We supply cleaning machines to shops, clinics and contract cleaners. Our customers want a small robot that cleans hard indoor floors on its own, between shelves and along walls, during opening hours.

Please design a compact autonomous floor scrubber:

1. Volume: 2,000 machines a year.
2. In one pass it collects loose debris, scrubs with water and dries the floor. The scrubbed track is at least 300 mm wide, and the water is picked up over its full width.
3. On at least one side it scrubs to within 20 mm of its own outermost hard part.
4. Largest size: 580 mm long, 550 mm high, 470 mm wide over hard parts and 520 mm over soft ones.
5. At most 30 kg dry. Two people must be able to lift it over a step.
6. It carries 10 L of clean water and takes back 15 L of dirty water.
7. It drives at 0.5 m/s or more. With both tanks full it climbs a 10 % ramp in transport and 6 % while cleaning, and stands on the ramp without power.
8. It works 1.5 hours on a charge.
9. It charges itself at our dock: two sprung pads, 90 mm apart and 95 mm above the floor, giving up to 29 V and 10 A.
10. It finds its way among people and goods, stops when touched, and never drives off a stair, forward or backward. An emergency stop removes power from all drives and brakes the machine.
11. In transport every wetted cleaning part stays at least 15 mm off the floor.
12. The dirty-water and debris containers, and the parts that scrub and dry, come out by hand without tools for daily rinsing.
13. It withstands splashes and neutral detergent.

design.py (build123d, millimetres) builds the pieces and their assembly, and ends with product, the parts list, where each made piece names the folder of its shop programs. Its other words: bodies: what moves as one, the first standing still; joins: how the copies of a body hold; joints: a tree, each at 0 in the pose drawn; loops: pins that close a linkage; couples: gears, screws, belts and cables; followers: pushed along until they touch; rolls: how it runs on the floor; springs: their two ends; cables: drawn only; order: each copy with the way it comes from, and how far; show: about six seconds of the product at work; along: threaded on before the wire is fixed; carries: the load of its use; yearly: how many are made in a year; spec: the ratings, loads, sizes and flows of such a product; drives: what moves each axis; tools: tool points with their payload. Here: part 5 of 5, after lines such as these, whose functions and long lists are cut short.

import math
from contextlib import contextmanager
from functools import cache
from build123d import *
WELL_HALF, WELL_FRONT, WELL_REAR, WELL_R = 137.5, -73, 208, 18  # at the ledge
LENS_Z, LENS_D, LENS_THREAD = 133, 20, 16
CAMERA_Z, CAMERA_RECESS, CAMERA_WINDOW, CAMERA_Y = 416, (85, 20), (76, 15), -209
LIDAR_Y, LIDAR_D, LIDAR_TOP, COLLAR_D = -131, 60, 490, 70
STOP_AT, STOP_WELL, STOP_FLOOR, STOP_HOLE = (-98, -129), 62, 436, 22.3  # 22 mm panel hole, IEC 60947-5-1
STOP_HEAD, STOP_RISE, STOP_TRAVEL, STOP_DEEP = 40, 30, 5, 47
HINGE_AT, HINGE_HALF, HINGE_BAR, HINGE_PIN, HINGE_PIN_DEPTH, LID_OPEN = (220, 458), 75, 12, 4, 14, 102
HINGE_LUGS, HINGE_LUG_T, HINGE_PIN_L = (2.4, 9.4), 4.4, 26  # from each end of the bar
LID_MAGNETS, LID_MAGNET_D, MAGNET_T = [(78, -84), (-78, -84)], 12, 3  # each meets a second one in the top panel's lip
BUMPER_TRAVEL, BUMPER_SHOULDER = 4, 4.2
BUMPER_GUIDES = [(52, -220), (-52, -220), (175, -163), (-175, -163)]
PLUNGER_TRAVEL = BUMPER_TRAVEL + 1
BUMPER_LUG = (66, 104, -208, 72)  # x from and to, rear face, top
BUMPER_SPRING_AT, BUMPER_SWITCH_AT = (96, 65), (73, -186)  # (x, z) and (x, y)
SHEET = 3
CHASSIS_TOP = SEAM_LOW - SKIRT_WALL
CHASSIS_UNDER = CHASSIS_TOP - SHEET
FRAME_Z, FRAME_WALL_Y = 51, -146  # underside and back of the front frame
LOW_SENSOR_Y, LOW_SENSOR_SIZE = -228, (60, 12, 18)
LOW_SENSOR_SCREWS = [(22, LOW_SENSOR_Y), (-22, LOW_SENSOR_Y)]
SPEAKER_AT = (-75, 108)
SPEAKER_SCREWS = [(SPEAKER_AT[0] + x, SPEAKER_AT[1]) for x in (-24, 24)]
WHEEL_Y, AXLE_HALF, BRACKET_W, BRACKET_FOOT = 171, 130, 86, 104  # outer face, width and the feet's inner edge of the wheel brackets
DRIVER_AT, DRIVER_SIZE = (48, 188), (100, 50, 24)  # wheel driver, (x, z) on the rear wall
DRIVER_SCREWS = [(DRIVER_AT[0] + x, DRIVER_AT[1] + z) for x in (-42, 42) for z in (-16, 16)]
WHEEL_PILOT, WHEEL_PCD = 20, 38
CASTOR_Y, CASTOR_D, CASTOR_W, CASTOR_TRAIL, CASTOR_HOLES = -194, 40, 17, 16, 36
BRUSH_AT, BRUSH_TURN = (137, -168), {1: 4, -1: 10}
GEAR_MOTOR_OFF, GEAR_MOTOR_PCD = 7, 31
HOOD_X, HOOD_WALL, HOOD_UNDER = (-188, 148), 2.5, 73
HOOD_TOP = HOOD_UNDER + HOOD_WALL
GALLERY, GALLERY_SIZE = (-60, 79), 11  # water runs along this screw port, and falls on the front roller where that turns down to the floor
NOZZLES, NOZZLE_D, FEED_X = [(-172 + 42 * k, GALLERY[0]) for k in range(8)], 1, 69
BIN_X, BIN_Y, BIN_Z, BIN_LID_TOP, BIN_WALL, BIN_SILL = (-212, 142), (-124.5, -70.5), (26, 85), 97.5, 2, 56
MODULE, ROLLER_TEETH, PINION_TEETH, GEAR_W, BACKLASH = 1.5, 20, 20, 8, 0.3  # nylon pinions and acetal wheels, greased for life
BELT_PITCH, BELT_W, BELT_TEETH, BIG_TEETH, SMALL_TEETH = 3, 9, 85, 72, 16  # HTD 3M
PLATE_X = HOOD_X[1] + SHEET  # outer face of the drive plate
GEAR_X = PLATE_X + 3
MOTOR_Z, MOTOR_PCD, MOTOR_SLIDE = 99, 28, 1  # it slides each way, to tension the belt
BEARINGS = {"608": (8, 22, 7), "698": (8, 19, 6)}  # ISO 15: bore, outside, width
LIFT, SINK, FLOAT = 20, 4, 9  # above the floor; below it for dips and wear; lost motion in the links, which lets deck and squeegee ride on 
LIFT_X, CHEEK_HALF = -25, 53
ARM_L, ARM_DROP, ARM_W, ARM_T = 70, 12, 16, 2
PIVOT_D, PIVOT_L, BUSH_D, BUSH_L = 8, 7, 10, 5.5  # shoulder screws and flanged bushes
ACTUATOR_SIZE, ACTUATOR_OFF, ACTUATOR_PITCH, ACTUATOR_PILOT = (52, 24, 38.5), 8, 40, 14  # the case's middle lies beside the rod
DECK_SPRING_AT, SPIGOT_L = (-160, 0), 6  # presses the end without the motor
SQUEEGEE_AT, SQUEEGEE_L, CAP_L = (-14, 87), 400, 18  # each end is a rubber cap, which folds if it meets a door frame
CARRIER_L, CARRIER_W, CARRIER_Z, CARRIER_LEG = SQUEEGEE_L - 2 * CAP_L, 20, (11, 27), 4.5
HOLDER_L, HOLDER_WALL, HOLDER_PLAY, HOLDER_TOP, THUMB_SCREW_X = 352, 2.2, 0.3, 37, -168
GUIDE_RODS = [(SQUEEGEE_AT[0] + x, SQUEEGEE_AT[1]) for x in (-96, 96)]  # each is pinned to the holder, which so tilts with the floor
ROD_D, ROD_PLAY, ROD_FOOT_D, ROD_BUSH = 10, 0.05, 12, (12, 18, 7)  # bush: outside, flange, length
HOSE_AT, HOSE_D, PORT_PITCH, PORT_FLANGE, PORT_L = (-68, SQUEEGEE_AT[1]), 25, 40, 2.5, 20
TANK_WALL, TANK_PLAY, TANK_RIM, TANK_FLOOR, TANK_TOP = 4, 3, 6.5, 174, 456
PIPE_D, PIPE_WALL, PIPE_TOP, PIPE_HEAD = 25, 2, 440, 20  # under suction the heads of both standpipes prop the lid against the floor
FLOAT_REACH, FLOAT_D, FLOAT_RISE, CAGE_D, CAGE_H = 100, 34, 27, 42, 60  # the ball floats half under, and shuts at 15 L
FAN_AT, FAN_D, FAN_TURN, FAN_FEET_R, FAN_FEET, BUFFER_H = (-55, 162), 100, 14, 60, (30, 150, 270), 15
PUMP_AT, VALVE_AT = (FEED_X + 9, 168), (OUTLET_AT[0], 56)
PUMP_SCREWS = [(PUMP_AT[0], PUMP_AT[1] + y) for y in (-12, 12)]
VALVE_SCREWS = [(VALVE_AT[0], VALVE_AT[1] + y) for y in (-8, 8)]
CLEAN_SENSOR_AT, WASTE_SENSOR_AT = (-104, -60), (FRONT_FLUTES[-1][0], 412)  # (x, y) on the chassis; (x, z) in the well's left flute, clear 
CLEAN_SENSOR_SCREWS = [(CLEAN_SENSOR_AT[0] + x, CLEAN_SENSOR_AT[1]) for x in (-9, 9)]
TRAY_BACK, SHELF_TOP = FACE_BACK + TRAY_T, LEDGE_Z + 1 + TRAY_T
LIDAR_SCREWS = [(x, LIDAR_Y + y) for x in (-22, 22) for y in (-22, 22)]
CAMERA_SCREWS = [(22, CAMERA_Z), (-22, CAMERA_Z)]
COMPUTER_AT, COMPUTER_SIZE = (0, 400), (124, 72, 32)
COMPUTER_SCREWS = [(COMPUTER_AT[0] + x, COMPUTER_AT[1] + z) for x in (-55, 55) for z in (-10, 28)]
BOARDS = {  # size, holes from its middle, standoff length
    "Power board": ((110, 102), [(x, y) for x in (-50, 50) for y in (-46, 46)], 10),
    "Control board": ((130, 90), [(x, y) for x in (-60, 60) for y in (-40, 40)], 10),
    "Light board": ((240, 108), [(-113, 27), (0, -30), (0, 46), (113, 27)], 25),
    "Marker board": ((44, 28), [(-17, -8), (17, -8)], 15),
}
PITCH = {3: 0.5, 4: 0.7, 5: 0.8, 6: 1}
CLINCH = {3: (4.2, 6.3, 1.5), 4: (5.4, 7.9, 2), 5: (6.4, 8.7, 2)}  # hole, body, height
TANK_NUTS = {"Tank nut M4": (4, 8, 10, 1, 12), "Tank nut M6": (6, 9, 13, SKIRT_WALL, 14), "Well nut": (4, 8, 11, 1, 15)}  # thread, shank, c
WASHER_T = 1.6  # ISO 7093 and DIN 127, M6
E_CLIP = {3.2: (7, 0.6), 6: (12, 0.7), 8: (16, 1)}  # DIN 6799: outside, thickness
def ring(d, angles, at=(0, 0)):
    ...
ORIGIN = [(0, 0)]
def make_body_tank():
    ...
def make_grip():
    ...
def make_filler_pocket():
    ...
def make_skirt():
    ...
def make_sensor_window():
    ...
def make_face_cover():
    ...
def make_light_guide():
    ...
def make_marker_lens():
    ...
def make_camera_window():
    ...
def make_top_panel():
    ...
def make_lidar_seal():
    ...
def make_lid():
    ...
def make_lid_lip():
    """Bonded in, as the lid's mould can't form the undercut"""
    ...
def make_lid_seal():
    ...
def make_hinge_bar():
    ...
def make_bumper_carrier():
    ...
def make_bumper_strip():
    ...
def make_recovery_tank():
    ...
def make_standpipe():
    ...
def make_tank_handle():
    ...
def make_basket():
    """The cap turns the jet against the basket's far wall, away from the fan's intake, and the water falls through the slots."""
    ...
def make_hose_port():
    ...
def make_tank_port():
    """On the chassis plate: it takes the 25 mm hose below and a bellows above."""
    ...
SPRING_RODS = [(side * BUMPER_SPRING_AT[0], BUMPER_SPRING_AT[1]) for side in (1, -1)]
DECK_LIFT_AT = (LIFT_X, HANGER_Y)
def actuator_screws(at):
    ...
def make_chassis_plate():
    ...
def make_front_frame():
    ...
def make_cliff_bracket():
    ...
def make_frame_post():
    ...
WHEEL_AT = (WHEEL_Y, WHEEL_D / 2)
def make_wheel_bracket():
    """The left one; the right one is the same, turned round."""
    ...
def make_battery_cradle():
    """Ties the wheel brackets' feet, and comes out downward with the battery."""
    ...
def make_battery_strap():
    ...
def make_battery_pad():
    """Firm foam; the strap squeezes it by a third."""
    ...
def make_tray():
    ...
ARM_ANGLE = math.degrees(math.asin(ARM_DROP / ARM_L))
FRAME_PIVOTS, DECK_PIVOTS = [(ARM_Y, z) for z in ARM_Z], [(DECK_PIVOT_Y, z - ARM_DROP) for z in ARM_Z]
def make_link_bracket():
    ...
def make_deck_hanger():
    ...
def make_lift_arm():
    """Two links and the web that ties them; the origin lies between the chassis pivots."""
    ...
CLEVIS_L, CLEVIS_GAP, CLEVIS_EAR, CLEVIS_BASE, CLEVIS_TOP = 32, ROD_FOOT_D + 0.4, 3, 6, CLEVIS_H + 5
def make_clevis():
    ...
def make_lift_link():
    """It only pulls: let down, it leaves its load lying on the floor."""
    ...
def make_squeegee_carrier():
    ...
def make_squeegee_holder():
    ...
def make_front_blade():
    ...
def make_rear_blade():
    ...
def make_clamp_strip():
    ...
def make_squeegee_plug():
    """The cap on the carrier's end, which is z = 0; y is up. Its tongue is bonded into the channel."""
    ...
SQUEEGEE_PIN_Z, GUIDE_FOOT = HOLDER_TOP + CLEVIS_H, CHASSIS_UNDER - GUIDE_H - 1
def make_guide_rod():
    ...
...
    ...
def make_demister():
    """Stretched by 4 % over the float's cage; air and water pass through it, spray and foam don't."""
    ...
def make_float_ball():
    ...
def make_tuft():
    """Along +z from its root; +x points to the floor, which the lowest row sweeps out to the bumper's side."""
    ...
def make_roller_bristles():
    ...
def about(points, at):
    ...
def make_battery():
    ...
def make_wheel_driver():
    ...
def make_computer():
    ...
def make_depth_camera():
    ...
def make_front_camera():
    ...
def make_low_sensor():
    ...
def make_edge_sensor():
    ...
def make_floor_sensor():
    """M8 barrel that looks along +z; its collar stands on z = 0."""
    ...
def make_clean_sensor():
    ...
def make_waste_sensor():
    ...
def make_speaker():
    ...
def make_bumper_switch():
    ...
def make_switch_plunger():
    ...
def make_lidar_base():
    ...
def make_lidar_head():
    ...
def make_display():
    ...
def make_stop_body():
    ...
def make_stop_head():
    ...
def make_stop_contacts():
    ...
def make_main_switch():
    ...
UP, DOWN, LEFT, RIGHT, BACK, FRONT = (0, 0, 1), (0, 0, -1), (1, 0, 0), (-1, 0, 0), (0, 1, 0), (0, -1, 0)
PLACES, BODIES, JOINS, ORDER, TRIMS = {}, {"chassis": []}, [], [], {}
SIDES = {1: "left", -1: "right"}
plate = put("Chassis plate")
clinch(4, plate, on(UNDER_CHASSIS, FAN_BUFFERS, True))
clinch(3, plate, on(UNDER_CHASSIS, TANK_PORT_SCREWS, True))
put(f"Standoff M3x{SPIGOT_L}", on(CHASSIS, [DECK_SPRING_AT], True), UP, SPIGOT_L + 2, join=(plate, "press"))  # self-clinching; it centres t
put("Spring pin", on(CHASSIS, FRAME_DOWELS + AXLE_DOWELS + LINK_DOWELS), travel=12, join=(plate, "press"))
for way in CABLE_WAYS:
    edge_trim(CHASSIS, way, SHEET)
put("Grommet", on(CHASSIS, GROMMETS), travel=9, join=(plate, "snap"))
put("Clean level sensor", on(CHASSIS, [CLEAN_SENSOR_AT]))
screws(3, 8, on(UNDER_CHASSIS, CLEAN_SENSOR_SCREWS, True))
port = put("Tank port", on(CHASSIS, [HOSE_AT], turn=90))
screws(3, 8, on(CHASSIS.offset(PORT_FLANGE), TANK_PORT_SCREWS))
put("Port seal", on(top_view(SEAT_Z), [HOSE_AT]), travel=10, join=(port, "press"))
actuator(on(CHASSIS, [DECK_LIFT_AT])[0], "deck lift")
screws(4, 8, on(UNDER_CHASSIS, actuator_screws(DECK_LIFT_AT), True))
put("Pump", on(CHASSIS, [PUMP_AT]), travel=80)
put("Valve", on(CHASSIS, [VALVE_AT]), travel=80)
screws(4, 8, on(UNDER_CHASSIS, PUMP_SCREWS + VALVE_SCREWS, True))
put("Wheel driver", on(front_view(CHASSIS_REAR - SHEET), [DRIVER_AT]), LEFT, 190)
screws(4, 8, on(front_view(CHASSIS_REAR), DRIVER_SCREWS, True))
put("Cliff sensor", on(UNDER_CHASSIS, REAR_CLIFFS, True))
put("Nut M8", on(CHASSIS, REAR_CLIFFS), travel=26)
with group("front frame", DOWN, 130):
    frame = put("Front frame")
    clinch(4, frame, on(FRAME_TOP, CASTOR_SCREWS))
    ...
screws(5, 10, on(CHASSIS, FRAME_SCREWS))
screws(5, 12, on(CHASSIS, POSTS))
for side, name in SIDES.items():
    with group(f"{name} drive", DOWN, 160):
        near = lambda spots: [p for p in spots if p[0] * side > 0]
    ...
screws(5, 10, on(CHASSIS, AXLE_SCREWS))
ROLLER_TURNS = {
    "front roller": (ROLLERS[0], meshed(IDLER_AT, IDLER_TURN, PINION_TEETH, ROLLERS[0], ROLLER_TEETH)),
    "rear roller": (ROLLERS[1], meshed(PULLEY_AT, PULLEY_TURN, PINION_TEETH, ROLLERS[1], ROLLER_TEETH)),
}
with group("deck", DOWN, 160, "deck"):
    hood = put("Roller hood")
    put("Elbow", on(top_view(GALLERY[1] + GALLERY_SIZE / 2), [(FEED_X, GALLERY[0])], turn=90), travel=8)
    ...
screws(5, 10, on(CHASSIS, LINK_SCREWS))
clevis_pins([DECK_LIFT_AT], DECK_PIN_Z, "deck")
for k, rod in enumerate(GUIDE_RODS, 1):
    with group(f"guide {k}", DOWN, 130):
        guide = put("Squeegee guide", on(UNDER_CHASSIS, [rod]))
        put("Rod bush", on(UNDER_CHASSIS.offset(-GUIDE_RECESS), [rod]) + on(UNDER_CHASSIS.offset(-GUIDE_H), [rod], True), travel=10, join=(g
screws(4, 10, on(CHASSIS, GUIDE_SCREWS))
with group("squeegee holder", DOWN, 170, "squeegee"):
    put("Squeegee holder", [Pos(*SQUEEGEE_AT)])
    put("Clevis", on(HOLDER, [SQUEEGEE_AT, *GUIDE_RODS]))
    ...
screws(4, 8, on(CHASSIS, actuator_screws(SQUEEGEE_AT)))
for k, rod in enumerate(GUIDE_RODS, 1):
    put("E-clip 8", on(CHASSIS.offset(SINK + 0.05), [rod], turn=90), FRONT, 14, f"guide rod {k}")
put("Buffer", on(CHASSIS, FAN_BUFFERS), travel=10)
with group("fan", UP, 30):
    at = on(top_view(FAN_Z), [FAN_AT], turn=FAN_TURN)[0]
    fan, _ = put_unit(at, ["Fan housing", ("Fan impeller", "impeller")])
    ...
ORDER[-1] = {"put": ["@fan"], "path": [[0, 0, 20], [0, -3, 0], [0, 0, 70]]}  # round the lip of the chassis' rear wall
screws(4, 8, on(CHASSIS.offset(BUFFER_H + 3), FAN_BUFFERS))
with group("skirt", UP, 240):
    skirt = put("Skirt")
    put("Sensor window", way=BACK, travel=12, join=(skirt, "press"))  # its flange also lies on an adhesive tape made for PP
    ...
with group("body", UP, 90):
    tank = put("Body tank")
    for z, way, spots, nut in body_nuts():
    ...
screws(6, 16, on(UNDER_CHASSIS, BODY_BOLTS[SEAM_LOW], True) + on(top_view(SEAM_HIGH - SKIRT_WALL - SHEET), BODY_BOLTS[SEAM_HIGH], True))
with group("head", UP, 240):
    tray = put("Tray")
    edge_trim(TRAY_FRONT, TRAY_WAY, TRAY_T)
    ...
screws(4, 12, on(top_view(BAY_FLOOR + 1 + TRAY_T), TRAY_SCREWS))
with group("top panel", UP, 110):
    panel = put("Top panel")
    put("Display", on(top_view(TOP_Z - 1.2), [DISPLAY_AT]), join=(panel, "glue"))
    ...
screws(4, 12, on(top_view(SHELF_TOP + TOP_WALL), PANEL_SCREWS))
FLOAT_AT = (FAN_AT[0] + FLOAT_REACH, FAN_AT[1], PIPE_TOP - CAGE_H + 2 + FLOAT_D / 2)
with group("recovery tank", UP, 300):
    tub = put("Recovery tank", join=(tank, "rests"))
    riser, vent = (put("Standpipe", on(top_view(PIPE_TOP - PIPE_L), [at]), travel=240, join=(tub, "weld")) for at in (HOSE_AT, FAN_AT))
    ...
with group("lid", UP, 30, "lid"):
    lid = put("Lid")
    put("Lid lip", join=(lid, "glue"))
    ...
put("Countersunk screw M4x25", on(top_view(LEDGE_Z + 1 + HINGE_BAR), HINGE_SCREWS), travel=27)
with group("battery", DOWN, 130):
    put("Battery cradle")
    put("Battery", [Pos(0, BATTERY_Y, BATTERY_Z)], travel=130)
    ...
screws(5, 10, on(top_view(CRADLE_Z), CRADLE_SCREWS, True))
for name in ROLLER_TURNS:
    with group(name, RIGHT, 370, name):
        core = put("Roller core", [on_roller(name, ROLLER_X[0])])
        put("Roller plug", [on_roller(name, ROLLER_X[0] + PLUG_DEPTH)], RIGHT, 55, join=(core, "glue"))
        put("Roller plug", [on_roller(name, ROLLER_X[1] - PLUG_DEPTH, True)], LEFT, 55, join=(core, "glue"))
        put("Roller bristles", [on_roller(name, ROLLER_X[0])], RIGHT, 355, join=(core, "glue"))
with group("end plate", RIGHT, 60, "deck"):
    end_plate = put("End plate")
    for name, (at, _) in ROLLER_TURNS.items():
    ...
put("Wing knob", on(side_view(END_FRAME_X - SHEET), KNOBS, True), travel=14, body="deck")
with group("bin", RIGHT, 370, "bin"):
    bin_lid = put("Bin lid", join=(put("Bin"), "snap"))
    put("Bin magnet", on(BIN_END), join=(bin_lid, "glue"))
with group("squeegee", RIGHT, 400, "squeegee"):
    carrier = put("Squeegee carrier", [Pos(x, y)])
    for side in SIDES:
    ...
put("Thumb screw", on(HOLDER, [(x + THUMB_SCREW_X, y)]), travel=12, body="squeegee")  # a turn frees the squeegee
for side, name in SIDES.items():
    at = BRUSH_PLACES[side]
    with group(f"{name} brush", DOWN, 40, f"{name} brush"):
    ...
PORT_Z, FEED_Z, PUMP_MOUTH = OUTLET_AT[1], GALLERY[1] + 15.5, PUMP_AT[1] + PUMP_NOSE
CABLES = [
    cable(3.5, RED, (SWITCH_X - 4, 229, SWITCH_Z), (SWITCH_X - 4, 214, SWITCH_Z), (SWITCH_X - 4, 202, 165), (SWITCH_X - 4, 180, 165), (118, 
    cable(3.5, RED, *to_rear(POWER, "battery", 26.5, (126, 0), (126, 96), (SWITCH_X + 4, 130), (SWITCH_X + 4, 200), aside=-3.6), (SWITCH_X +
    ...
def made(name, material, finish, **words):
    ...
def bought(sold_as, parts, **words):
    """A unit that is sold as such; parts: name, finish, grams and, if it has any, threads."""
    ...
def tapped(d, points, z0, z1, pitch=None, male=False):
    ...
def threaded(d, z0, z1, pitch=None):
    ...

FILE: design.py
def nut_thread(name):
    d, shank, _, height, length = TANK_NUTS[name]
    return tapped(d, ORIGIN, height, 2 - length) + threaded(shank, 0, -length, -1.5) * name.startswith("Tank")


GREY, CHARCOAL, BLACK, PALE = "#55554f plastic", "#2a2a2a plastic", "#161616 plastic", "#d8d8d2 plastic"
PIECES = {
    **made("Body tank", "HDPE", GREY),
    **made("Grip", "HDPE", GREY),
    **made("Filler pocket", "HDPE", GREY),
    **made("Skirt", "PP", CHARCOAL),
    **made("Sensor window", "PC", "#333333 plastic"),
    **made("Face cover", "PC", BLACK),
    **made("Light guide", "PC", "#48dcc8 plastic"),
    **made("Marker lens", "PC", "#3fbcd8 plastic"),
    **made("Camera window", "acrylic", "#242424 plastic"),
    **made("Top panel", "ABS", BLACK),
    **made("Lid", "ABS", CHARCOAL),
    **made("Lid lip", "ABS", CHARCOAL),
    **{k: v for name in ("Lid seal", "Lidar seal", "Cover gasket", "Battery pad") for k, v in made(name, "foam", "black foam").items()},
    **made("Hinge bar", "aluminium 6063-T6", "#202020 paint"),
    **made("Bumper carrier", "ABS", CHARCOAL),
    **made("Bumper strip", "rubber EPDM", "#262626 plastic"),
    **{k: v for name in ("Recovery tank", "Standpipe", "Tank handle", "Basket") for k, v in made(name, "PP", "#8c9092 plastic").items()},
    **{k: v for name in ("Chassis plate", "Front frame", "Wheel bracket", "Battery cradle", "Battery strap", "Cliff bracket", "Tray", "Link bracket", "Deck hanger", "Drive plate") for k, v in made(name, "aluminium 5052-H32", "aluminium").items()},
    **made("End frame", "aluminium 5052-H32", "#202020 paint"),
    **{k: v for name in ("Lift arm", "Clamp strip") for k, v in made(name, "stainless steel 304", "stainless steel").items()},
    **{k: v for name in ("Frame post", "Squeegee guide", "Bearing housing", "Brush driver") for k, v in made(name, "aluminium 6061-T6", "aluminium").items()},
    **{k: v for name in ("Guide rod", "Lift link", "Idler stud", "Pulley stud", "Roller shaft", "Idler stub") for k, v in made(name, "stainless steel 303", "stainless steel").items()},
    **made("Clevis", "aluminium 6063-T6", "aluminium"),
    **made("Roller hood", "aluminium 6063-T6", "#202020 paint"),
    **made("Squeegee carrier", "aluminium 6063-T6", "#202020 paint"),
    **made("Squeegee holder", "aluminium 6063-T6", "black anodised aluminium"),
    **{k: v for name in ("Front blade", "Rear blade", "Squeegee plug") for k, v in made(name, "rubber NR", "#c8322a plastic").items()},
    **made("End plate", "PA6-GF30", "#202020 plastic"),
    **made("Belt cover", "ABS", CHARCOAL),
    **made("Hose port", "ABS", CHARCOAL),
    **made("Tank port", "ABS", CHARCOAL),
    **made("Roller gear", "acetal (POM)", "white plastic"),
    **{k: v for name in ("Idler gear", "Pulley gear") for k, v in made(name, "PA6", "white plastic").items()},
    **made("Roller core", "PVC", CHARCOAL),
    **made("Roller plug", "ABS", CHARCOAL),
    **made("Bin", "PP", "clear"),
    **made("Bin lid", "ABS", "#202020 plastic"),
    **made("Brush hub", "ABS", CHARCOAL),
    **made("Charging contact", "brass C360", "nickel"),
    **{k: v for name in SPRINGS for k, v in made(name, "stainless steel 304", "stainless steel").items()},
    **{k: v for name in BOARDS for k, v in made(name, "FR4", "green plastic").items()},
    **{name: {"bought": "ISO7380 " + name.split()[1], "finish": "stainless steel"} for name in PLACES if name.startswith("Screw ")},
    **{f"Clinch nut M{d}": {"bought": f"CLINCH M{d}", "finish": "zinc steel"} for d in CLINCH},
    **{name: {"bought": "STANDOFF " + name.split()[1]} for name in PLACES if name.startswith("Standoff ")},
    **{f"{ring} ring {size}": {"bought": f"BEARING {size}", "finish": "stainless steel"} for ring in ("Inner", "Outer") for size in BEARINGS},
    **{f"E-clip {groove}": {"bought": f"DIN6799 {groove}", "finish": "stainless steel"} for groove in E_CLIP},
    **{f"Countersunk screw M4x{length}": {"bought": f"ISO10642 M4x{length}", "finish": "stainless steel"} for length in (10, 25)},
    "Set screw": {"bought": "ISO4026 M3x4", "finish": "stainless steel"},
    "Insert": {"bought": "INSERT M4x8"},
    "Lock washer": {"bought": "DIN137 M4", "finish": "stainless steel"},
    "Nut M6": {"bought": "ISO4035 M6"},
    "Nut M8": {"bought": "ISO4035 M8x1"},
    "Hinge pin": {"bought": f"ISO2338 {HINGE_PIN}x{HINGE_PIN_L}", "finish": "stainless steel"},
    "Bin magnet": {"bought": f"MAGNET 8x{MAGNET_T}"},
    "Lid magnet": {"bought": f"MAGNET {LID_MAGNET_D}x{MAGNET_T}"},
    **bought("panel nut M16 x 1", [("Nut M16", "stainless steel", 3, tapped(16, ORIGIN, 0, 4, 1))]),
    **bought("panel nut M20 x 1", [("Nut M20", "stainless steel", 4, tapped(20, ORIGIN, 0, 3, 1))]),
    **bought("panel nut M22 x 1.5", [("Nut M22", BLACK, 2, tapped(22, ORIGIN, 0, 6, 1.5))]),
    **{k: v for d, grams in ((4, 4), (6, 7)) for k, v in bought(f"self-tapping threaded insert M{d} for plastics, with a collar, stainless", [(f"Tank nut M{d}", "stainless steel", grams, nut_thread(f"Tank nut M{d}"))]).items()},
    **bought("large or penny washer ISO7093 M6, 18 x 1.6, zinc steel", [("Washer", "zinc steel", 2.8)]),
    **bought("spring lock washer M6, DIN 127 B, 6.1 x 11.8 x 1.6", [("Spring washer", "zinc steel", 0.9)], material="spring steel"),
    **bought("crimp ring terminal M6, blue, 1.5-2.5 mm2", [("Ring terminal", "tin", 1.3)], material="copper"),
    **bought("slotted spring pin ISO 8752 3 x 10, heavy duty, 6.32 kN", [("Spring pin", "blackened steel", 0.33)], material="spring steel", flexible=True),
    **bought("knurled thumb screw M4 x 10, with collar, head 16 x 9.5", [("Thumb screw", "stainless steel", 9, threaded(4, 0, -10))]),
    **bought("well nut M4, rubber with a brass thread", [("Well nut", "black rubber", 2, nut_thread("Well nut"))]),
    **bought("shoulder screw 8 x 4.2, M5 x 6, stainless", [("Shoulder screw", "stainless steel", 6, threaded(5, 0, -6))]),
    **bought("shoulder screw 8 x 7, M5 x 6, stainless", [("Pivot screw", "stainless steel", 7, threaded(5, 0, -6))]),
    **bought("flanged plastic plain bearing 8 x 10 x 5.5", [("Bush", "#d8d2b0 plastic", 0.3)], material="acetal (POM)"),
    **bought("flanged plastic plain bearing 10 x 12 x 7", [("Rod bush", "#d8d2b0 plastic", 0.6)], material="acetal (POM)"),
    **{k: v for name, (size, sheet) in TRIMS.items() for k, v in bought(f"edge trim for {sheet} mm sheet, {2 * sum(size) - 12} long", [(name, BLACK, 2)], flexible=True, material="PA6").items()},
    **bought("grooved clevis pin 4 x 21, stainless", [("Clevis pin", "stainless steel", 2)]),
    **bought("spacer sleeve 11 x 8 x 5", [("Bearing spacer", "stainless steel", 2)]),
    **bought("round standoff 6 x 50, M3", [("Spring rod", "aluminium", 4, tapped(3, ORIGIN, 0, 10))]),
    **bought("wing screw M5 x 10, plastic head, with a locking patch", [("Wing knob", "#2fc8c0 plastic", 5, threaded(5, 0, -10))]),
    **bought("nylon snap-in cable bush for a 12 mm hole in a 3 mm panel", [("Grommet", BLACK, 0.4)], material="PA6"),
    **bought("ribbed hole plug 23", [("Bearing cap", "#8a8a8a plastic", 1)], material="LDPE"),
    **bought("tank plug 38 with a one-way vent", [("Filler plug", "#2fc8c0 plastic", 5)], material="LDPE"),
    **bought("hub motor 5.5 inch, 24 V 100 W, 3 N m, with encoder and a spring-applied brake of 4 N m", [("Hub stator", "steel", 1200, tapped(6, ring(WHEEL_PCD, range(45, 360, 90)), 0, 8.5)), ("Hub rotor", "#b4b4b0 paint", 700), ("Hub bearing", "steel", 30), ("Tyre", PALE, 190)]),
    **bought("swivel castor 40 mm, 25 kg, plate 48 x 48", [("Castor plate", "#2a2a2a paint", 35), ("Castor fork", "#2a2a2a paint", 45), ("Castor wheel", CHARCOAL, 22)]),
    **bought("gear motor 37 mm, 24 V, 100 rpm, 0.35 N m", [("Gear motor", "zinc steel", 158, tapped(3, ring(GEAR_MOTOR_PCD, range(30, 360, 60), (0, -GEAR_MOTOR_OFF)), 0, -4)), ("Gear motor shaft", "steel", 7)]),
    **bought("brushless motor 42 mm with driver, 24 V 100 W, 3400 rpm", [("Brush motor", "#202020 paint", 640, tapped(3, ring(MOTOR_PCD, (30, 150, 270)), 0, -7)), ("Brush motor shaft", "steel", 5)]),
    **bought("timing pulley HTD 3M, 16 teeth, 5 bore", [("Motor pulley", "aluminium", 8, [{"male": False, "d": 3, "pitch": PITCH[3], "from": [2.5, 0, PULLEY_HUB / 2], "to": [6.5, 0, PULLEY_HUB / 2]}])]),
    **bought("timing belt round-tooth 3 mm, 9 wide, endless, 255 long, 85 teeth", [("Belt", "black rubber", 5)], flexible=True, material="rubber"),
    **bought("linear actuator, self-locking lead screw, 24 V, 150 N, 8 mm/s, stroke 24, end switches", [
        ("Actuator case", CHARCOAL, 95, tapped(4, actuator_screws((0, 0)), 0, 7) + tapped(4, actuator_screws((0, 0)), ACTUATOR_SIZE[2], ACTUATOR_SIZE[2] - 7)),
        ("Actuator rod", "stainless steel", 15, threaded(5, -ACTUATOR_REACH, -ACTUATOR_REACH - 9))]),
    **bought("brushless wet bypass suction motor with fan and inlet guard, 100 mm, 24 V 150 W, 8 kPa", [("Fan housing", CHARCOAL, 520), ("Fan impeller", "aluminium", 80)]),
    **bought("rubber hose elbow 25 mm, 90 degrees", [("Exhaust elbow", "black rubber", 12)], material="rubber EPDM"),
    **bought("rubber bellows seal 44, for a 25 spigot, 34 long, closes to 18", [("Port seal", "black rubber", 11)], material="rubber EPDM"),
    **bought("rubber buffer 15 x 15, M4 stud and M4 hole", [("Buffer", "black rubber", 6, threaded(4, 0, -6) + tapped(4, ORIGIN, BUFFER_H, BUFFER_H - 7))]),
    **bought("diaphragm pump 24 V 5 W, 200 mL/min, 6 mm push-in ports", [("Pump", PALE, 110, tapped(4, about(PUMP_SCREWS, PUMP_AT), 0, 7))]),
    **bought("solenoid valve 24 V 3 W, normally shut, 6 mm push-in ports", [("Valve", CHARCOAL, 80, tapped(4, about(VALVE_SCREWS, VALVE_AT), 0, 7))]),
    **bought("spin-weld tank outlet with strainer, 10 hole, 6 mm push-in port", [("Strainer", PALE, 3)], material="HDPE"),
    **bought("push-in elbow M5, 6 mm tube", [("Elbow", CHARCOAL, 5, threaded(5, 0, -3))]),
    **bought("stretch hose on a steel spring, 25 mm bore, with cuffs", [("Suction hose", "#606468 plastic", 20), ("Hose cuff", "#606468 plastic", 3)], flexible=True, material="TPU"),
    **bought("spring band hose clamp 28", [("Hose clamp", "stainless steel", 5)]),
    **bought("ball float shut-off with lint screen, for 25 mm pipe", [("Float cage", PALE, 42), ("Float ball", "white plastic", 10)], material="PP"),
    **bought("open-cell foam filter sleeve 50 x 42 x 58", [("Demister", "#3060a0 plastic", 1)], material="foam"),
    **bought("nylon bristle tuft in a 7 mm ferrule", [("Tuft", "#3d8fd6 plastic", 1.4)], flexible=True, material="PA6"),
    **bought("spiral brush sleeve 42 x 62 x 350, nylon", [("Roller bristles", "#303030 plastic", 110)], material="PA6"),
    **bought("LiFePO4 battery 24 V 20 Ah, with protection board, thermistor, 40 A fuse, CAN and a fused one-way charge port", [("Battery", "#23324a plastic", 4200)]),
    **bought("two-channel hub motor driver 24 V, 2 x 15 A, CAN, with enable input and two brake outputs", [("Wheel driver", "aluminium", 220, tapped(4, about(DRIVER_SCREWS, DRIVER_AT), 0, 7))]),
    **bought("navigation computer 12 V 15 W, with radio", [("Computer", "#202020 paint", 300, tapped(3, about(COMPUTER_SCREWS, COMPUTER_AT), 0, 7))]),
    **bought("depth camera, USB, 5 V 2 W", [("Depth camera", "#303030 paint", 72, tapped(3, about(CAMERA_SCREWS, (0, CAMERA_Z)), 0, 7))]),
    **bought("wide-angle camera M16, USB, 5 V 1 W", [("Front camera", "#0c0c0c plastic", 16, threaded(LENS_THREAD, 0, -22, 1))]),
    **bought("line-laser obstacle sensor 5 V 1 W", [("Low-obstacle sensor", BLACK, 35, tapped(3, about(LOW_SENSOR_SCREWS, (0, LOW_SENSOR_Y)), 0, 7))]),
    **bought("time-of-flight wall sensor 5 V 0.2 W", [("Edge sensor", BLACK, 10, tapped(3, [(4, -8), (4, 8)], 0, 7))]),
    **bought("time-of-flight cliff sensor M8, 5 V 0.1 W, range 30 to 400 mm", [("Cliff sensor", "stainless steel", 9, threaded(8, 0, -26, 1))]),
    **bought("ultrasonic carpet sensor M8, 5 V", [("Carpet sensor", "stainless steel", 9, threaded(8, 0, -26, 1))]),
    **bought("capacitive level sensor 5 V 0.05 W, senses through a plastic wall, two M3 holes", [("Clean level sensor", BLACK, 9, tapped(3, about(CLEAN_SENSOR_SCREWS, CLEAN_SENSOR_AT), 0, 7))]),
    **bought("capacitive level sensor 5 V 0.05 W, senses through a plastic wall, self-adhesive", [("Waste level sensor", BLACK, 3)]),
    **bought("boxed speaker 8 ohm 2 W", [("Speaker", BLACK, 28, tapped(3, about(SPEAKER_SCREWS, SPEAKER_AT), 0, 7))]),
    **bought("sealed plunger switch 24 V 1 A, 5 mm travel, trips at 1.5", [("Bumper switch", BLACK, 7), ("Switch plunger", "stainless steel", 1)]),
    **bought("splash-proof 2D lidar with scan motor, 60 mm, 10 Hz, 5 V 2 W", [("Lidar base", BLACK, 70, tapped(3, about(LIDAR_SCREWS, (0, LIDAR_Y)), 0, 5)), ("Lidar head", BLACK, 60)]),
    **bought("display module 2.4 inch with two keys, 5 V 1 W", [("Display", "#101418 plastic", 35)]),
    **bought("latching mushroom emergency stop switch, 22 mm, 2 NC, 24 V 6 A", [("Stop body", "#e8c020 plastic", 12, threaded(22, 0, -13, 1.5)), ("Stop head", "#d02020 plastic", 12), ("Stop contacts", CHARCOAL, 26)]),
    **bought("latching main switch 20 mm, 30 V 30 A", [("Main switch", BLACK, 18, threaded(20, 0, -20, 1))]),
}


# ======== Motion ========
def hinge(name, on_body, at, axis, moves=None, **words):
    return {"name": name, "type": "hinge", "on": on_body, "moves": moves or name, "at": list(at), "axis": list(axis), **words}


def slide(name, on_body, at, axis, travel, moves=None, **words):
    return {**hinge(name, on_body, at, axis, moves, **words), "type": "slide", "range": travel if isinstance(travel, list) else [0, travel]}


def drive(joint, fixed, moving, rated, peak, speed, **words):
    return {"joint": joint, "by": [fixed, moving], "rated": rated, "peak": peak, "speed": speed, **words}


RPM = 6  # degrees a second
LIFT_RANGE, SQUEEGEE_ROLL = [-SINK, LIFT], 1
ARM_SWING = [ARM_ANGLE + math.degrees(math.asin((z - ARM_DROP) / ARM_L)) for z in LIFT_RANGE]
ROLLER_RATIO = BIG_TEETH / SMALL_TEETH * ROLLER_TEETH / PINION_TEETH

JOINTS = [
    *(hinge(f"{name} wheel", "chassis", (side * AXLE_HALF, *WHEEL_AT), LEFT) for side, name in SIDES.items()),
    hinge("castor swivel", "chassis", (0, CASTOR_Y, FRAME_Z), UP, "castor fork"),
    hinge("castor wheel", "castor fork", (0, CASTOR_Y + CASTOR_TRAIL, CASTOR_D / 2), LEFT),
    *(hinge(f"{name} brush", "chassis", (side * BRUSH_AT[0], BRUSH_AT[1], FRAME_Z), (0, 0, -side)) for side, name in SIDES.items()),
    slide("deck lift", "chassis", (*DECK_LIFT_AT, CHASSIS_TOP), UP, LIFT_RANGE),
    *(hinge(name, "chassis", (LIFT_X, *pivot), LEFT, range=ARM_SWING) for name, pivot in zip(("lower arm", "upper arm"), FRAME_PIVOTS)),
    hinge("deck", "upper arm", (LIFT_X, *DECK_PIVOTS[1]), RIGHT, range=ARM_SWING),
    hinge("brush motor", "deck", (PLATE_X, *MOTOR_AT), LEFT),
    hinge("pulley", "deck", (GEAR_X, *PULLEY_AT), LEFT),
    hinge("idler", "deck", (GEAR_X, *IDLER_AT), LEFT),
    *(hinge(name, "deck", (HOOD_X[1], *at), LEFT) for name, (at, _) in ROLLER_TURNS.items()),
    *(hinge(f"{name} stub", "deck", (IDLER_BEARING_X, *at), LEFT) for name, (at, _) in ROLLER_TURNS.items()),  # live centres, which the rollers take along
    slide("bin", "deck", (0, sum(BIN_Y) / 2, BIN_SILL), RIGHT, BIN_X[1] - HOOD_X[0] + 10, comes_out=True, holds_by=["Bin magnet-1", "Bin magnet-2"]),
    slide("squeegee lift", "chassis", (*SQUEEGEE_AT, CHASSIS_UNDER), UP, LIFT_RANGE),
    hinge("squeegee roll", "squeegee lift", (*SQUEEGEE_AT, SQUEEGEE_PIN_Z), BACK, "squeegee", range=[-SQUEEGEE_ROLL, SQUEEGEE_ROLL]),
    *(slide(f"guide rod {k}", "chassis", (*rod, CHASSIS_UNDER), UP, LIFT_RANGE) for k, rod in enumerate(GUIDE_RODS, 1)),
    hinge("fan", "chassis", (*FAN_AT, FAN_Z), UP, "impeller"),
    hinge("lidar", "chassis", (0, LIDAR_Y, SHELF_TOP), UP),
    slide("bumper", "chassis", (0, BUMPER_GUIDES[0][1], FRAME_Z), BACK, BUMPER_TRAVEL),
    *(slide(f"{name} plunger", "chassis", (side * BUMPER_SWITCH_AT[0], BUMPER_SWITCH_AT[1], FRAME_Z + SHEET + 5), BACK, PLUNGER_TRAVEL) for side, name in SIDES.items()),
    hinge("lid", "chassis", (0, *HINGE_AT), RIGHT, range=[0, LID_OPEN], holds_by="hand"),  # shut, its magnets hold it; open, it leans on the body, past upright
    slide("stop button", "chassis", (*STOP_AT, STOP_FLOOR), DOWN, STOP_TRAVEL, holds_by=["Stop body-1", "Stop head-1"]),
    slide("float", "chassis", FLOAT_AT, UP, FLOAT_RISE, holds_by="load"),
]

if __name__ == "__main__":
    assembly = Compound(children=[
        *[at * make_body_tank() for at in PLACES["Body tank"]],  # Body tank
        *[at * make_grip() for at in PLACES["Grip"]],  # Grip
        *[at * make_filler_pocket() for at in PLACES["Filler pocket"]],  # Filler pocket
        *[at * make_skirt() for at in PLACES["Skirt"]],  # Skirt
        *[at * make_sensor_window() for at in PLACES["Sensor window"]],  # Sensor window
        *[at * make_face_cover() for at in PLACES["Face cover"]],  # Face cover
        *[at * make_light_guide() for at in PLACES["Light guide"]],  # Light guide
        *[at * make_marker_lens() for at in PLACES["Marker lens"]],  # Marker lens
        *[at * make_camera_window() for at in PLACES["Camera window"]],  # Camera window
        *[at * make_top_panel() for at in PLACES["Top panel"]],  # Top panel
        *[at * make_lid() for at in PLACES["Lid"]],  # Lid
        *[at * make_lid_lip() for at in PLACES["Lid lip"]],  # Lid lip
        *[at * make_lid_seal() for at in PLACES["Lid seal"]],  # Lid seal
        *[at * make_lidar_seal() for at in PLACES["Lidar seal"]],  # Lidar seal
        *[at * make_cover_gasket() for at in PLACES["Cover gasket"]],  # Cover gasket
        *[at * make_battery_pad() for at in PLACES["Battery pad"]],  # Battery pad
        *[at * make_hinge_bar() for at in PLACES["Hinge bar"]],  # Hinge bar
        *[at * make_bumper_carrier() for at in PLACES["Bumper carrier"]],  # Bumper carrier
        *[at * make_bumper_strip() for at in PLACES["Bumper strip"]],  # Bumper strip
        *[at * make_recovery_tank() for at in PLACES["Recovery tank"]],  # Recovery tank
        *[at * make_standpipe() for at in PLACES["Standpipe"]],  # Standpipe
        *[at * make_tank_handle() for at in PLACES["Tank handle"]],  # Tank handle
        *[at * make_basket() for at in PLACES["Basket"]],  # Basket
        *[at * make_chassis_plate() for at in PLACES["Chassis plate"]],  # Chassis plate
        *[at * make_front_frame() for at in PLACES["Front frame"]],  # Front frame
        *[at * make_wheel_bracket() for at in PLACES["Wheel bracket"]],  # Wheel bracket
        *[at * make_battery_cradle() for at in PLACES["Battery cradle"]],  # Battery cradle
        *[at * make_battery_strap() for at in PLACES["Battery strap"]],  # Battery strap
        *[at * make_cliff_bracket() for at in PLACES["Cliff bracket"]],  # Cliff bracket
        *[at * make_tray() for at in PLACES["Tray"]],  # Tray
        *[at * make_link_bracket() for at in PLACES["Link bracket"]],  # Link bracket
        *[at * make_deck_hanger() for at in PLACES["Deck hanger"]],  # Deck hanger
        *[at * make_drive_plate() for at in PLACES["Drive plate"]],  # Drive plate
        *[at * make_end_frame() for at in PLACES["End frame"]],  # End frame
        *[at * make_lift_arm() for at in PLACES["Lift arm"]],  # Lift arm
        *[at * make_clamp_strip() for at in PLACES["Clamp strip"]],  # Clamp strip
        *[at * make_frame_post() for at in PLACES["Frame post"]],  # Frame post
        *[at * make_squeegee_guide() for at in PLACES["Squeegee guide"]],  # Squeegee guide
        *[at * make_bearing_housing() for at in PLACES["Bearing housing"]],  # Bearing housing
        *[at * make_brush_driver() for at in PLACES["Brush driver"]],  # Brush driver
        *[at * make_guide_rod() for at in PLACES["Guide rod"]],  # Guide rod
        *[at * make_lift_link() for at in PLACES["Lift link"]],  # Lift link
        *[at * make_idler_stud() for at in PLACES["Idler stud"]],  # Idler stud
        *[at * make_pulley_stud() for at in PLACES["Pulley stud"]],  # Pulley stud
        *[at * make_roller_shaft() for at in PLACES["Roller shaft"]],  # Roller shaft
        *[at * make_idler_stub() for at in PLACES["Idler stub"]],  # Idler stub
        *[at * make_clevis() for at in PLACES["Clevis"]],  # Clevis
        *[at * make_roller_hood() for at in PLACES["Roller hood"]],  # Roller hood
        *[at * make_squeegee_carrier() for at in PLACES["Squeegee carrier"]],  # Squeegee carrier
        *[at * make_squeegee_holder() for at in PLACES["Squeegee holder"]],  # Squeegee holder
        *[at * make_front_blade() for at in PLACES["Front blade"]],  # Front blade
        *[at * make_rear_blade() for at in PLACES["Rear blade"]],  # Rear blade
        *[at * make_squeegee_plug() for at in PLACES["Squeegee plug"]],  # Squeegee plug
        *[at * make_end_plate() for at in PLACES["End plate"]],  # End plate
        *[at * make_belt_cover() for at in PLACES["Belt cover"]],  # Belt cover
        *[at * make_hose_port() for at in PLACES["Hose port"]],  # Hose port
        *[at * make_tank_port() for at in PLACES["Tank port"]],  # Tank port
        *[at * make_roller_gear() for at in PLACES["Roller gear"]],  # Roller gear
        *[at * make_idler_gear() for at in PLACES["Idler gear"]],  # Idler gear
        *[at * make_pulley_gear() for at in PLACES["Pulley gear"]],  # Pulley gear
        *[at * make_roller_core() for at in PLACES["Roller core"]],  # Roller core
        *[at * make_roller_plug() for at in PLACES["Roller plug"]],  # Roller plug
        *[at * make_bin() for at in PLACES["Bin"]],  # Bin
        *[at * make_bin_lid() for at in PLACES["Bin lid"]],  # Bin lid
        *[at * make_brush_hub() for at in PLACES["Brush hub"]],  # Brush hub
        *[at * make_charging_contact() for at in PLACES["Charging contact"]],  # Charging contact
        *[at * make_bumper_spring() for at in PLACES["Bumper spring"]],  # Bumper spring
        *[at * make_squeegee_spring() for at in PLACES["Squeegee spring"]],  # Squeegee spring
        *[at * make_deck_spring() for at in PLACES["Deck spring"]],  # Deck spring
        *[at * make_power_board() for at in PLACES["Power board"]],  # Power board
        *[at * make_control_board() for at in PLACES["Control board"]],  # Control board
        *[at * make_light_board() for at in PLACES["Light board"]],  # Light board
        *[at * make_marker_board() for at in PLACES["Marker board"]],  # Marker board
        *[at * make_screw(4, 8) for at in PLACES["Screw M4x8"]],  # Screw M4x8
        *[at * make_screw(3, 8) for at in PLACES["Screw M3x8"]],  # Screw M3x8
        *[at * make_screw(3, 16) for at in PLACES["Screw M3x16"]],  # Screw M3x16
        *[at * make_screw(3, 6) for at in PLACES["Screw M3x6"]],  # Screw M3x6
        *[at * make_screw(5, 12) for at in PLACES["Screw M5x12"]],  # Screw M5x12
        *[at * make_screw(3, 10) for at in PLACES["Screw M3x10"]],  # Screw M3x10
        *[at * make_screw(5, 10) for at in PLACES["Screw M5x10"]],  # Screw M5x10
        *[at * make_screw(6, 10) for at in PLACES["Screw M6x10"]],  # Screw M6x10
        *[at * make_screw(5, 14) for at in PLACES["Screw M5x14"]],  # Screw M5x14
        *[at * make_screw(5, 25) for at in PLACES["Screw M5x25"]],  # Screw M5x25
        *[at * make_screw(4, 10) for at in PLACES["Screw M4x10"]],  # Screw M4x10
        *[at * make_screw(5, 8) for at in PLACES["Screw M5x8"]],  # Screw M5x8
        *[at * make_screw(4, 12) for at in PLACES["Screw M4x12"]],  # Screw M4x12
        *[at * make_screw(6, 16) for at in PLACES["Screw M6x16"]],  # Screw M6x16
        *[at * make_clinch_nut(3) for at in PLACES["Clinch nut M3"]],  # Clinch nut M3
        *[at * make_clinch_nut(4) for at in PLACES["Clinch nut M4"]],  # Clinch nut M4
        *[at * make_clinch_nut(5) for at in PLACES["Clinch nut M5"]],  # Clinch nut M5
        *[at * make_standoff(6) for at in PLACES["Standoff M3x6"]],  # Standoff M3x6
        *[at * make_standoff(10) for at in PLACES["Standoff M3x10"]],  # Standoff M3x10
        *[at * make_standoff(25) for at in PLACES["Standoff M3x25"]],  # Standoff M3x25
        *[at * make_standoff(15) for at in PLACES["Standoff M3x15"]],  # Standoff M3x15
        *[at * make_inner_ring("608") for at in PLACES["Inner ring 608"]],  # Inner ring 608
        *[at * make_inner_ring("698") for at in PLACES["Inner ring 698"]],  # Inner ring 698
        *[at * make_outer_ring("608") for at in PLACES["Outer ring 608"]],  # Outer ring 608
        *[at * make_outer_ring("698") for at in PLACES["Outer ring 698"]],  # Outer ring 698
        *[at * make_e_clip(3.2) for at in PLACES["E-clip 3.2"]],  # E-clip 3.2
        *[at * make_e_clip(6) for at in PLACES["E-clip 6"]],  # E-clip 6
        *[at * make_e_clip(8) for at in PLACES["E-clip 8"]],  # E-clip 8
        *[at * make_countersunk_screw(10) for at in PLACES["Countersunk screw M4x10"]],  # Countersunk screw M4x10
        *[at * make_countersunk_screw(25) for at in PLACES["Countersunk screw M4x25"]],  # Countersunk screw M4x25
        *[at * make_thumb_screw() for at in PLACES["Thumb screw"]],  # Thumb screw
        *[at * make_set_screw() for at in PLACES["Set screw"]],  # Set screw
        *[at * make_insert() for at in PLACES["Insert"]],  # Insert
        *[at * make_sleeve(18, 6.4, WASHER_T) for at in PLACES["Washer"]],  # Washer
        *[at * make_sleeve(11.8, 6.1, WASHER_T) for at in PLACES["Spring washer"]],  # Spring washer
        *[at * make_ring_terminal() for at in PLACES["Ring terminal"]],  # Ring terminal
        *[at * make_sleeve(9, 4.3, 0.5) for at in PLACES["Lock washer"]],  # Lock washer
        *[at * make_nut(6, 10, 3.2) for at in PLACES["Nut M6"]],  # Nut M6
        *[at * make_nut(8, 13, 4) for at in PLACES["Nut M8"]],  # Nut M8
        *[at * make_pin(HINGE_PIN, HINGE_PIN_L) for at in PLACES["Hinge pin"]],  # Hinge pin
        *[at * make_spring_pin() for at in PLACES["Spring pin"]],  # Spring pin
        *[at * make_pin(8, MAGNET_T) for at in PLACES["Bin magnet"]],  # Bin magnet
        *[at * make_pin(LID_MAGNET_D, MAGNET_T) for at in PLACES["Lid magnet"]],  # Lid magnet
        *[at * make_nut(16, 19, 4) for at in PLACES["Nut M16"]],  # Nut M16
        *[at * make_nut(20, 24, 3) for at in PLACES["Nut M20"]],  # Nut M20
        *[at * make_nut(22, 27, 6) for at in PLACES["Nut M22"]],  # Nut M22
        *[at * make_tank_nut("Tank nut M4") for at in PLACES["Tank nut M4"]],  # Tank nut M4
        *[at * make_tank_nut("Tank nut M6") for at in PLACES["Tank nut M6"]],  # Tank nut M6
        *[at * make_tank_nut("Well nut") for at in PLACES["Well nut"]],  # Well nut
        *[at * make_shoulder_screw(BUMPER_SHOULDER) for at in PLACES["Shoulder screw"]],  # Shoulder screw
        *[at * make_shoulder_screw(PIVOT_L) for at in PLACES["Pivot screw"]],  # Pivot screw
        *[at * make_bush(PIVOT_D, BUSH_D, 15, BUSH_L) for at in PLACES["Bush"]],  # Bush
        *[at * make_bush(ROD_D, *ROD_BUSH) for at in PLACES["Rod bush"]],  # Rod bush
        *[at * make_edge_trim(*TRIMS["Edge trim 64x26"]) for at in PLACES["Edge trim 64x26"]],  # Edge trim 64x26
        *[at * make_edge_trim(*TRIMS["Edge trim 18x70"]) for at in PLACES["Edge trim 18x70"]],  # Edge trim 18x70
        *[at * make_edge_trim(*TRIMS["Edge trim 28x80"]) for at in PLACES["Edge trim 28x80"]],  # Edge trim 28x80
        *[at * make_edge_trim(*TRIMS["Edge trim 34x30"]) for at in PLACES["Edge trim 34x30"]],  # Edge trim 34x30
        *[at * make_clevis_pin() for at in PLACES["Clevis pin"]],  # Clevis pin
        *[at * make_sleeve(11, 8.05, 5) for at in PLACES["Bearing spacer"]],  # Bearing spacer
        *[at * make_spring_rod() for at in PLACES["Spring rod"]],  # Spring rod
        *[at * make_wing_knob() for at in PLACES["Wing knob"]],  # Wing knob
        *[at * make_grommet() for at in PLACES["Grommet"]],  # Grommet
        *[at * make_bearing_cap() for at in PLACES["Bearing cap"]],  # Bearing cap
        *[at * make_filler_plug() for at in PLACES["Filler plug"]],  # Filler plug
        *[at * make_hub_stator() for at in PLACES["Hub stator"]],  # Hub stator
        *[at * make_hub_rotor() for at in PLACES["Hub rotor"]],  # Hub rotor
        *[at * make_hub_bearing() for at in PLACES["Hub bearing"]],  # Hub bearing
        *[at * make_tyre() for at in PLACES["Tyre"]],  # Tyre
        *[at * make_castor_plate() for at in PLACES["Castor plate"]],  # Castor plate
        *[at * make_castor_fork() for at in PLACES["Castor fork"]],  # Castor fork
        *[at * make_castor_wheel() for at in PLACES["Castor wheel"]],  # Castor wheel
        *[at * make_gear_motor() for at in PLACES["Gear motor"]],  # Gear motor
        *[at * make_gear_motor_shaft() for at in PLACES["Gear motor shaft"]],  # Gear motor shaft
        *[at * make_brush_motor() for at in PLACES["Brush motor"]],  # Brush motor
        *[at * make_brush_motor_shaft() for at in PLACES["Brush motor shaft"]],  # Brush motor shaft
        *[at * make_motor_pulley() for at in PLACES["Motor pulley"]],  # Motor pulley
        *[at * make_belt() for at in PLACES["Belt"]],  # Belt
        *[at * make_actuator_case() for at in PLACES["Actuator case"]],  # Actuator case
        *[at * make_actuator_rod() for at in PLACES["Actuator rod"]],  # Actuator rod
        *[at * make_fan_housing() for at in PLACES["Fan housing"]],  # Fan housing
        *[at * make_fan_impeller() for at in PLACES["Fan impeller"]],  # Fan impeller
        *[at * make_exhaust_elbow() for at in PLACES["Exhaust elbow"]],  # Exhaust elbow
        *[at * make_port_seal() for at in PLACES["Port seal"]],  # Port seal
        *[at * make_buffer() for at in PLACES["Buffer"]],  # Buffer
        *[at * make_pump() for at in PLACES["Pump"]],  # Pump
        *[at * make_valve() for at in PLACES["Valve"]],  # Valve
        *[at * make_strainer() for at in PLACES["Strainer"]],  # Strainer
        *[at * make_elbow() for at in PLACES["Elbow"]],  # Elbow
        *[at * make_suction_hose() for at in PLACES["Suction hose"]],  # Suction hose
        *[at * make_hose_cuff() for at in PLACES["Hose cuff"]],  # Hose cuff
        *[at * make_hose_clamp() for at in PLACES["Hose clamp"]],  # Hose clamp
        *[at * make_float_valve() for at in PLACES["Float cage"]],  # Float cage
        *[at * make_float_ball() for at in PLACES["Float ball"]],  # Float ball
        *[at * make_demister() for at in PLACES["Demister"]],  # Demister
        *[at * make_tuft() for at in PLACES["Tuft"]],  # Tuft
        *[at * make_roller_bristles() for at in PLACES["Roller bristles"]],  # Roller bristles
        *[at * make_battery() for at in PLACES["Battery"]],  # Battery
        *[at * make_wheel_driver() for at in PLACES["Wheel driver"]],  # Wheel driver
        *[at * make_computer() for at in PLACES["Computer"]],  # Computer
        *[at * make_depth_camera() for at in PLACES["Depth camera"]],  # Depth camera
        *[at * make_front_camera() for at in PLACES["Front camera"]],  # Front camera
        *[at * make_low_sensor() for at in PLACES["Low-obstacle sensor"]],  # Low-obstacle sensor
        *[at * make_edge_sensor() for at in PLACES["Edge sensor"]],  # Edge sensor
        *[at * make_floor_sensor() for at in PLACES["Cliff sensor"]],  # Cliff sensor
        *[at * make_floor_sensor() for at in PLACES["Carpet sensor"]],  # Carpet sensor
        *[at * make_clean_sensor() for at in PLACES["Clean level sensor"]],  # Clean level sensor
        *[at * make_waste_sensor() for at in PLACES["Waste level sensor"]],  # Waste level sensor
        *[at * make_speaker() for at in PLACES["Speaker"]],  # Speaker
        *[at * make_bumper_switch() for at in PLACES["Bumper switch"]],  # Bumper switch
        *[at * make_switch_plunger() for at in PLACES["Switch plunger"]],  # Switch plunger
        *[at * make_lidar_base() for at in PLACES["Lidar base"]],  # Lidar base
        *[at * make_lidar_head() for at in PLACES["Lidar head"]],  # Lidar head
        *[at * make_display() for at in PLACES["Display"]],  # Display
        *[at * make_stop_body() for at in PLACES["Stop body"]],  # Stop body
        *[at * make_stop_head() for at in PLACES["Stop head"]],  # Stop head
        *[at * make_stop_contacts() for at in PLACES["Stop contacts"]],  # Stop contacts
        *[at * make_main_switch() for at in PLACES["Main switch"]],  # Main switch
    ])

product = {
    "name": "Compact autonomous floor scrubber",
    "yearly": 2000,
    "pieces": PIECES,
    "bodies": BODIES,
    "joins": JOINS,
    "joints": JOINTS,
    "loops": [
        {"between": ["lower arm", "deck"], "at": [LIFT_X, *DECK_PIVOTS[0]], "axis": list(LEFT)},
        {"between": ["deck lift", "deck"], "type": "slot", "along": list(BACK), "at": [*DECK_LIFT_AT, DECK_PIN_Z], "axis": list(LEFT)},  # the link slides along the pin that hangs in it
        *({"between": [f"guide rod {k}", "squeegee"], "type": "slot", "along": list(LEFT), "at": [*rod, SQUEEGEE_PIN_Z], "axis": list(BACK)} for k, rod in enumerate(GUIDE_RODS, 1)),  # the eye's play is its slot
    ],
    "couples": [
        {"follows": "pulley", "drive": "brush motor", "between": ["Pulley gear-1", "Motor pulley-1"], "belt": "Belt-1"},
        {"follows": "idler", "drive": "pulley", "ratio": -1, "between": ["Idler gear-1", "Pulley gear-1"]},
        {"follows": "front roller", "drive": "idler", "ratio": -PINION_TEETH / ROLLER_TEETH, "between": ["Roller gear-1", "Idler gear-1"]},
        {"follows": "rear roller", "drive": "pulley", "ratio": -PINION_TEETH / ROLLER_TEETH, "between": ["Roller gear-2", "Pulley gear-1"]},
    ],
    "followers": [
        *({"joint": f"{name} plunger", "between": [f"Switch plunger-{k}", "Bumper carrier-1"], "toward": -1} for k, name in enumerate(SIDES.values(), 1)),
    ],
    "springs": [
        *({"copy": f"Bumper spring-{k}", "from": ["chassis", [x, FRAME_WALL_Y - SHEET, z]], "to": ["bumper", [x, BUMPER_LUG[2], z]]} for k, (x, z) in enumerate(SPRING_RODS, 1)),
        *({"copy": f"Squeegee spring-{k}", "from": ["squeegee", [*rod, HOLDER_TOP + CLEVIS_TOP]], "to": ["chassis", [*rod, GUIDE_FOOT]]} for k, rod in enumerate(GUIDE_RODS, 1)),
        {"copy": "Deck spring-1", "from": ["deck", [*DECK_SPRING_AT, HOOD_TOP]], "to": ["chassis", [*DECK_SPRING_AT, CHASSIS_UNDER]]},
        {"copy": "Suction hose-1", "from": ["squeegee", [*HOSE_AT, HOSE_Z[0] + CUFF_L]], "to": ["chassis", [*HOSE_AT, HOSE_Z[1] - CUFF_L]]},
    ],
    "drives": [
        *(drive(f"{name} wheel", f"Hub stator-{k}", f"Hub rotor-{k}", 3, 6, 82 * RPM, brake=True) for k, name in enumerate(SIDES.values(), 1)),
        *(drive(f"{name} brush", f"Gear motor-{k}", f"Gear motor shaft-{k}", 0.35, 1, 100 * RPM) for k, name in enumerate(SIDES.values(), 1)),
        drive("brush motor", "Brush motor-1", "Brush motor shaft-1", 0.25, 0.36, 3400 * RPM),
        *(drive(f"{name} lift", f"Actuator case-{k}", f"Actuator rod-{k}", 150, 200, 8) for k, name in enumerate(("deck", "squeegee"), 1)),
        drive("fan", "Fan housing-1", "Fan impeller-1", 0.06, 0.1, 18000 * RPM),
        drive("lidar", "Lidar base-1", "Lidar head-1", 0.005, 0.01, 600 * RPM),
    ],

    "tools": [{"on": "Recovery tank-1", "at": [0, (WELL_FRONT + WELL_REAR) / 2, (TANK_FLOOR + TANK_TOP) / 2], "payload_kg": 15}],  # its only payload is water
    "rolls": {"along": list(FRONT), "wheels": [["left wheel", "Tyre-1"], ["right wheel", "Tyre-2"], ["castor wheel", "Castor wheel-1"]]},
    "cables": CABLES,
    "order": ORDER,
    "show": [
        {"move": {"deck lift": LIFT, "squeegee lift": LIFT, "lidar": 360}, "seconds": 1},
        {"light": True, "move": {"roll": 150, "lidar": 720}, "seconds": 1},
        {"move": {"deck lift": 0, "squeegee lift": 0, "lidar": 1080}, "seconds": 1},
        {"move": {"roll": 650, "left brush": 1080, "right brush": 1080, "brush motor": 1080 * ROLLER_RATIO, "fan": 3600, "lidar": 2160}, "seconds": 3, "steady": True},
        {"move": {"lid": 80, "bin": 200}, "seconds": 1},
    ],
    "carries": [{"on": ["Body tank-1"], "newtons": 100}, {"on": ["Recovery tank-1"], "newtons": 150}],  # 10 L of clean and 15 L of dirty water
    "spec": {
        "size": [520, None, 490], "grams": 26000, "volts": 24, "watts": 300, "run_hours": 1.5,
        "flows": [
            {"of": "water", "bar": 0.5, "in": [FEED_X, GALLERY[0] + 5, FEED_Z], "out": [*NOZZLES[0], HOOD_UNDER], "bore": 1},  # onto the rollers
            {"of": "water", "bar": -0.08, "in": [*HOSE_AT, CARRIER_Z[1]], "out": [*HOSE_AT, PIPE_TOP], "bore": 10},  # sucked up from the squeegee
            {"of": "air", "bar": -0.08, "in": [FLOAT_AT[0], FLOAT_AT[1], PIPE_TOP - 10], "out": [*FAN_AT, FAN_Z + FAN_H], "open": {"float": 0}, "shut": {"float": FLOAT_RISE}, "bore": 10},  # to the fan, until the tank is full
        ],
    },
}
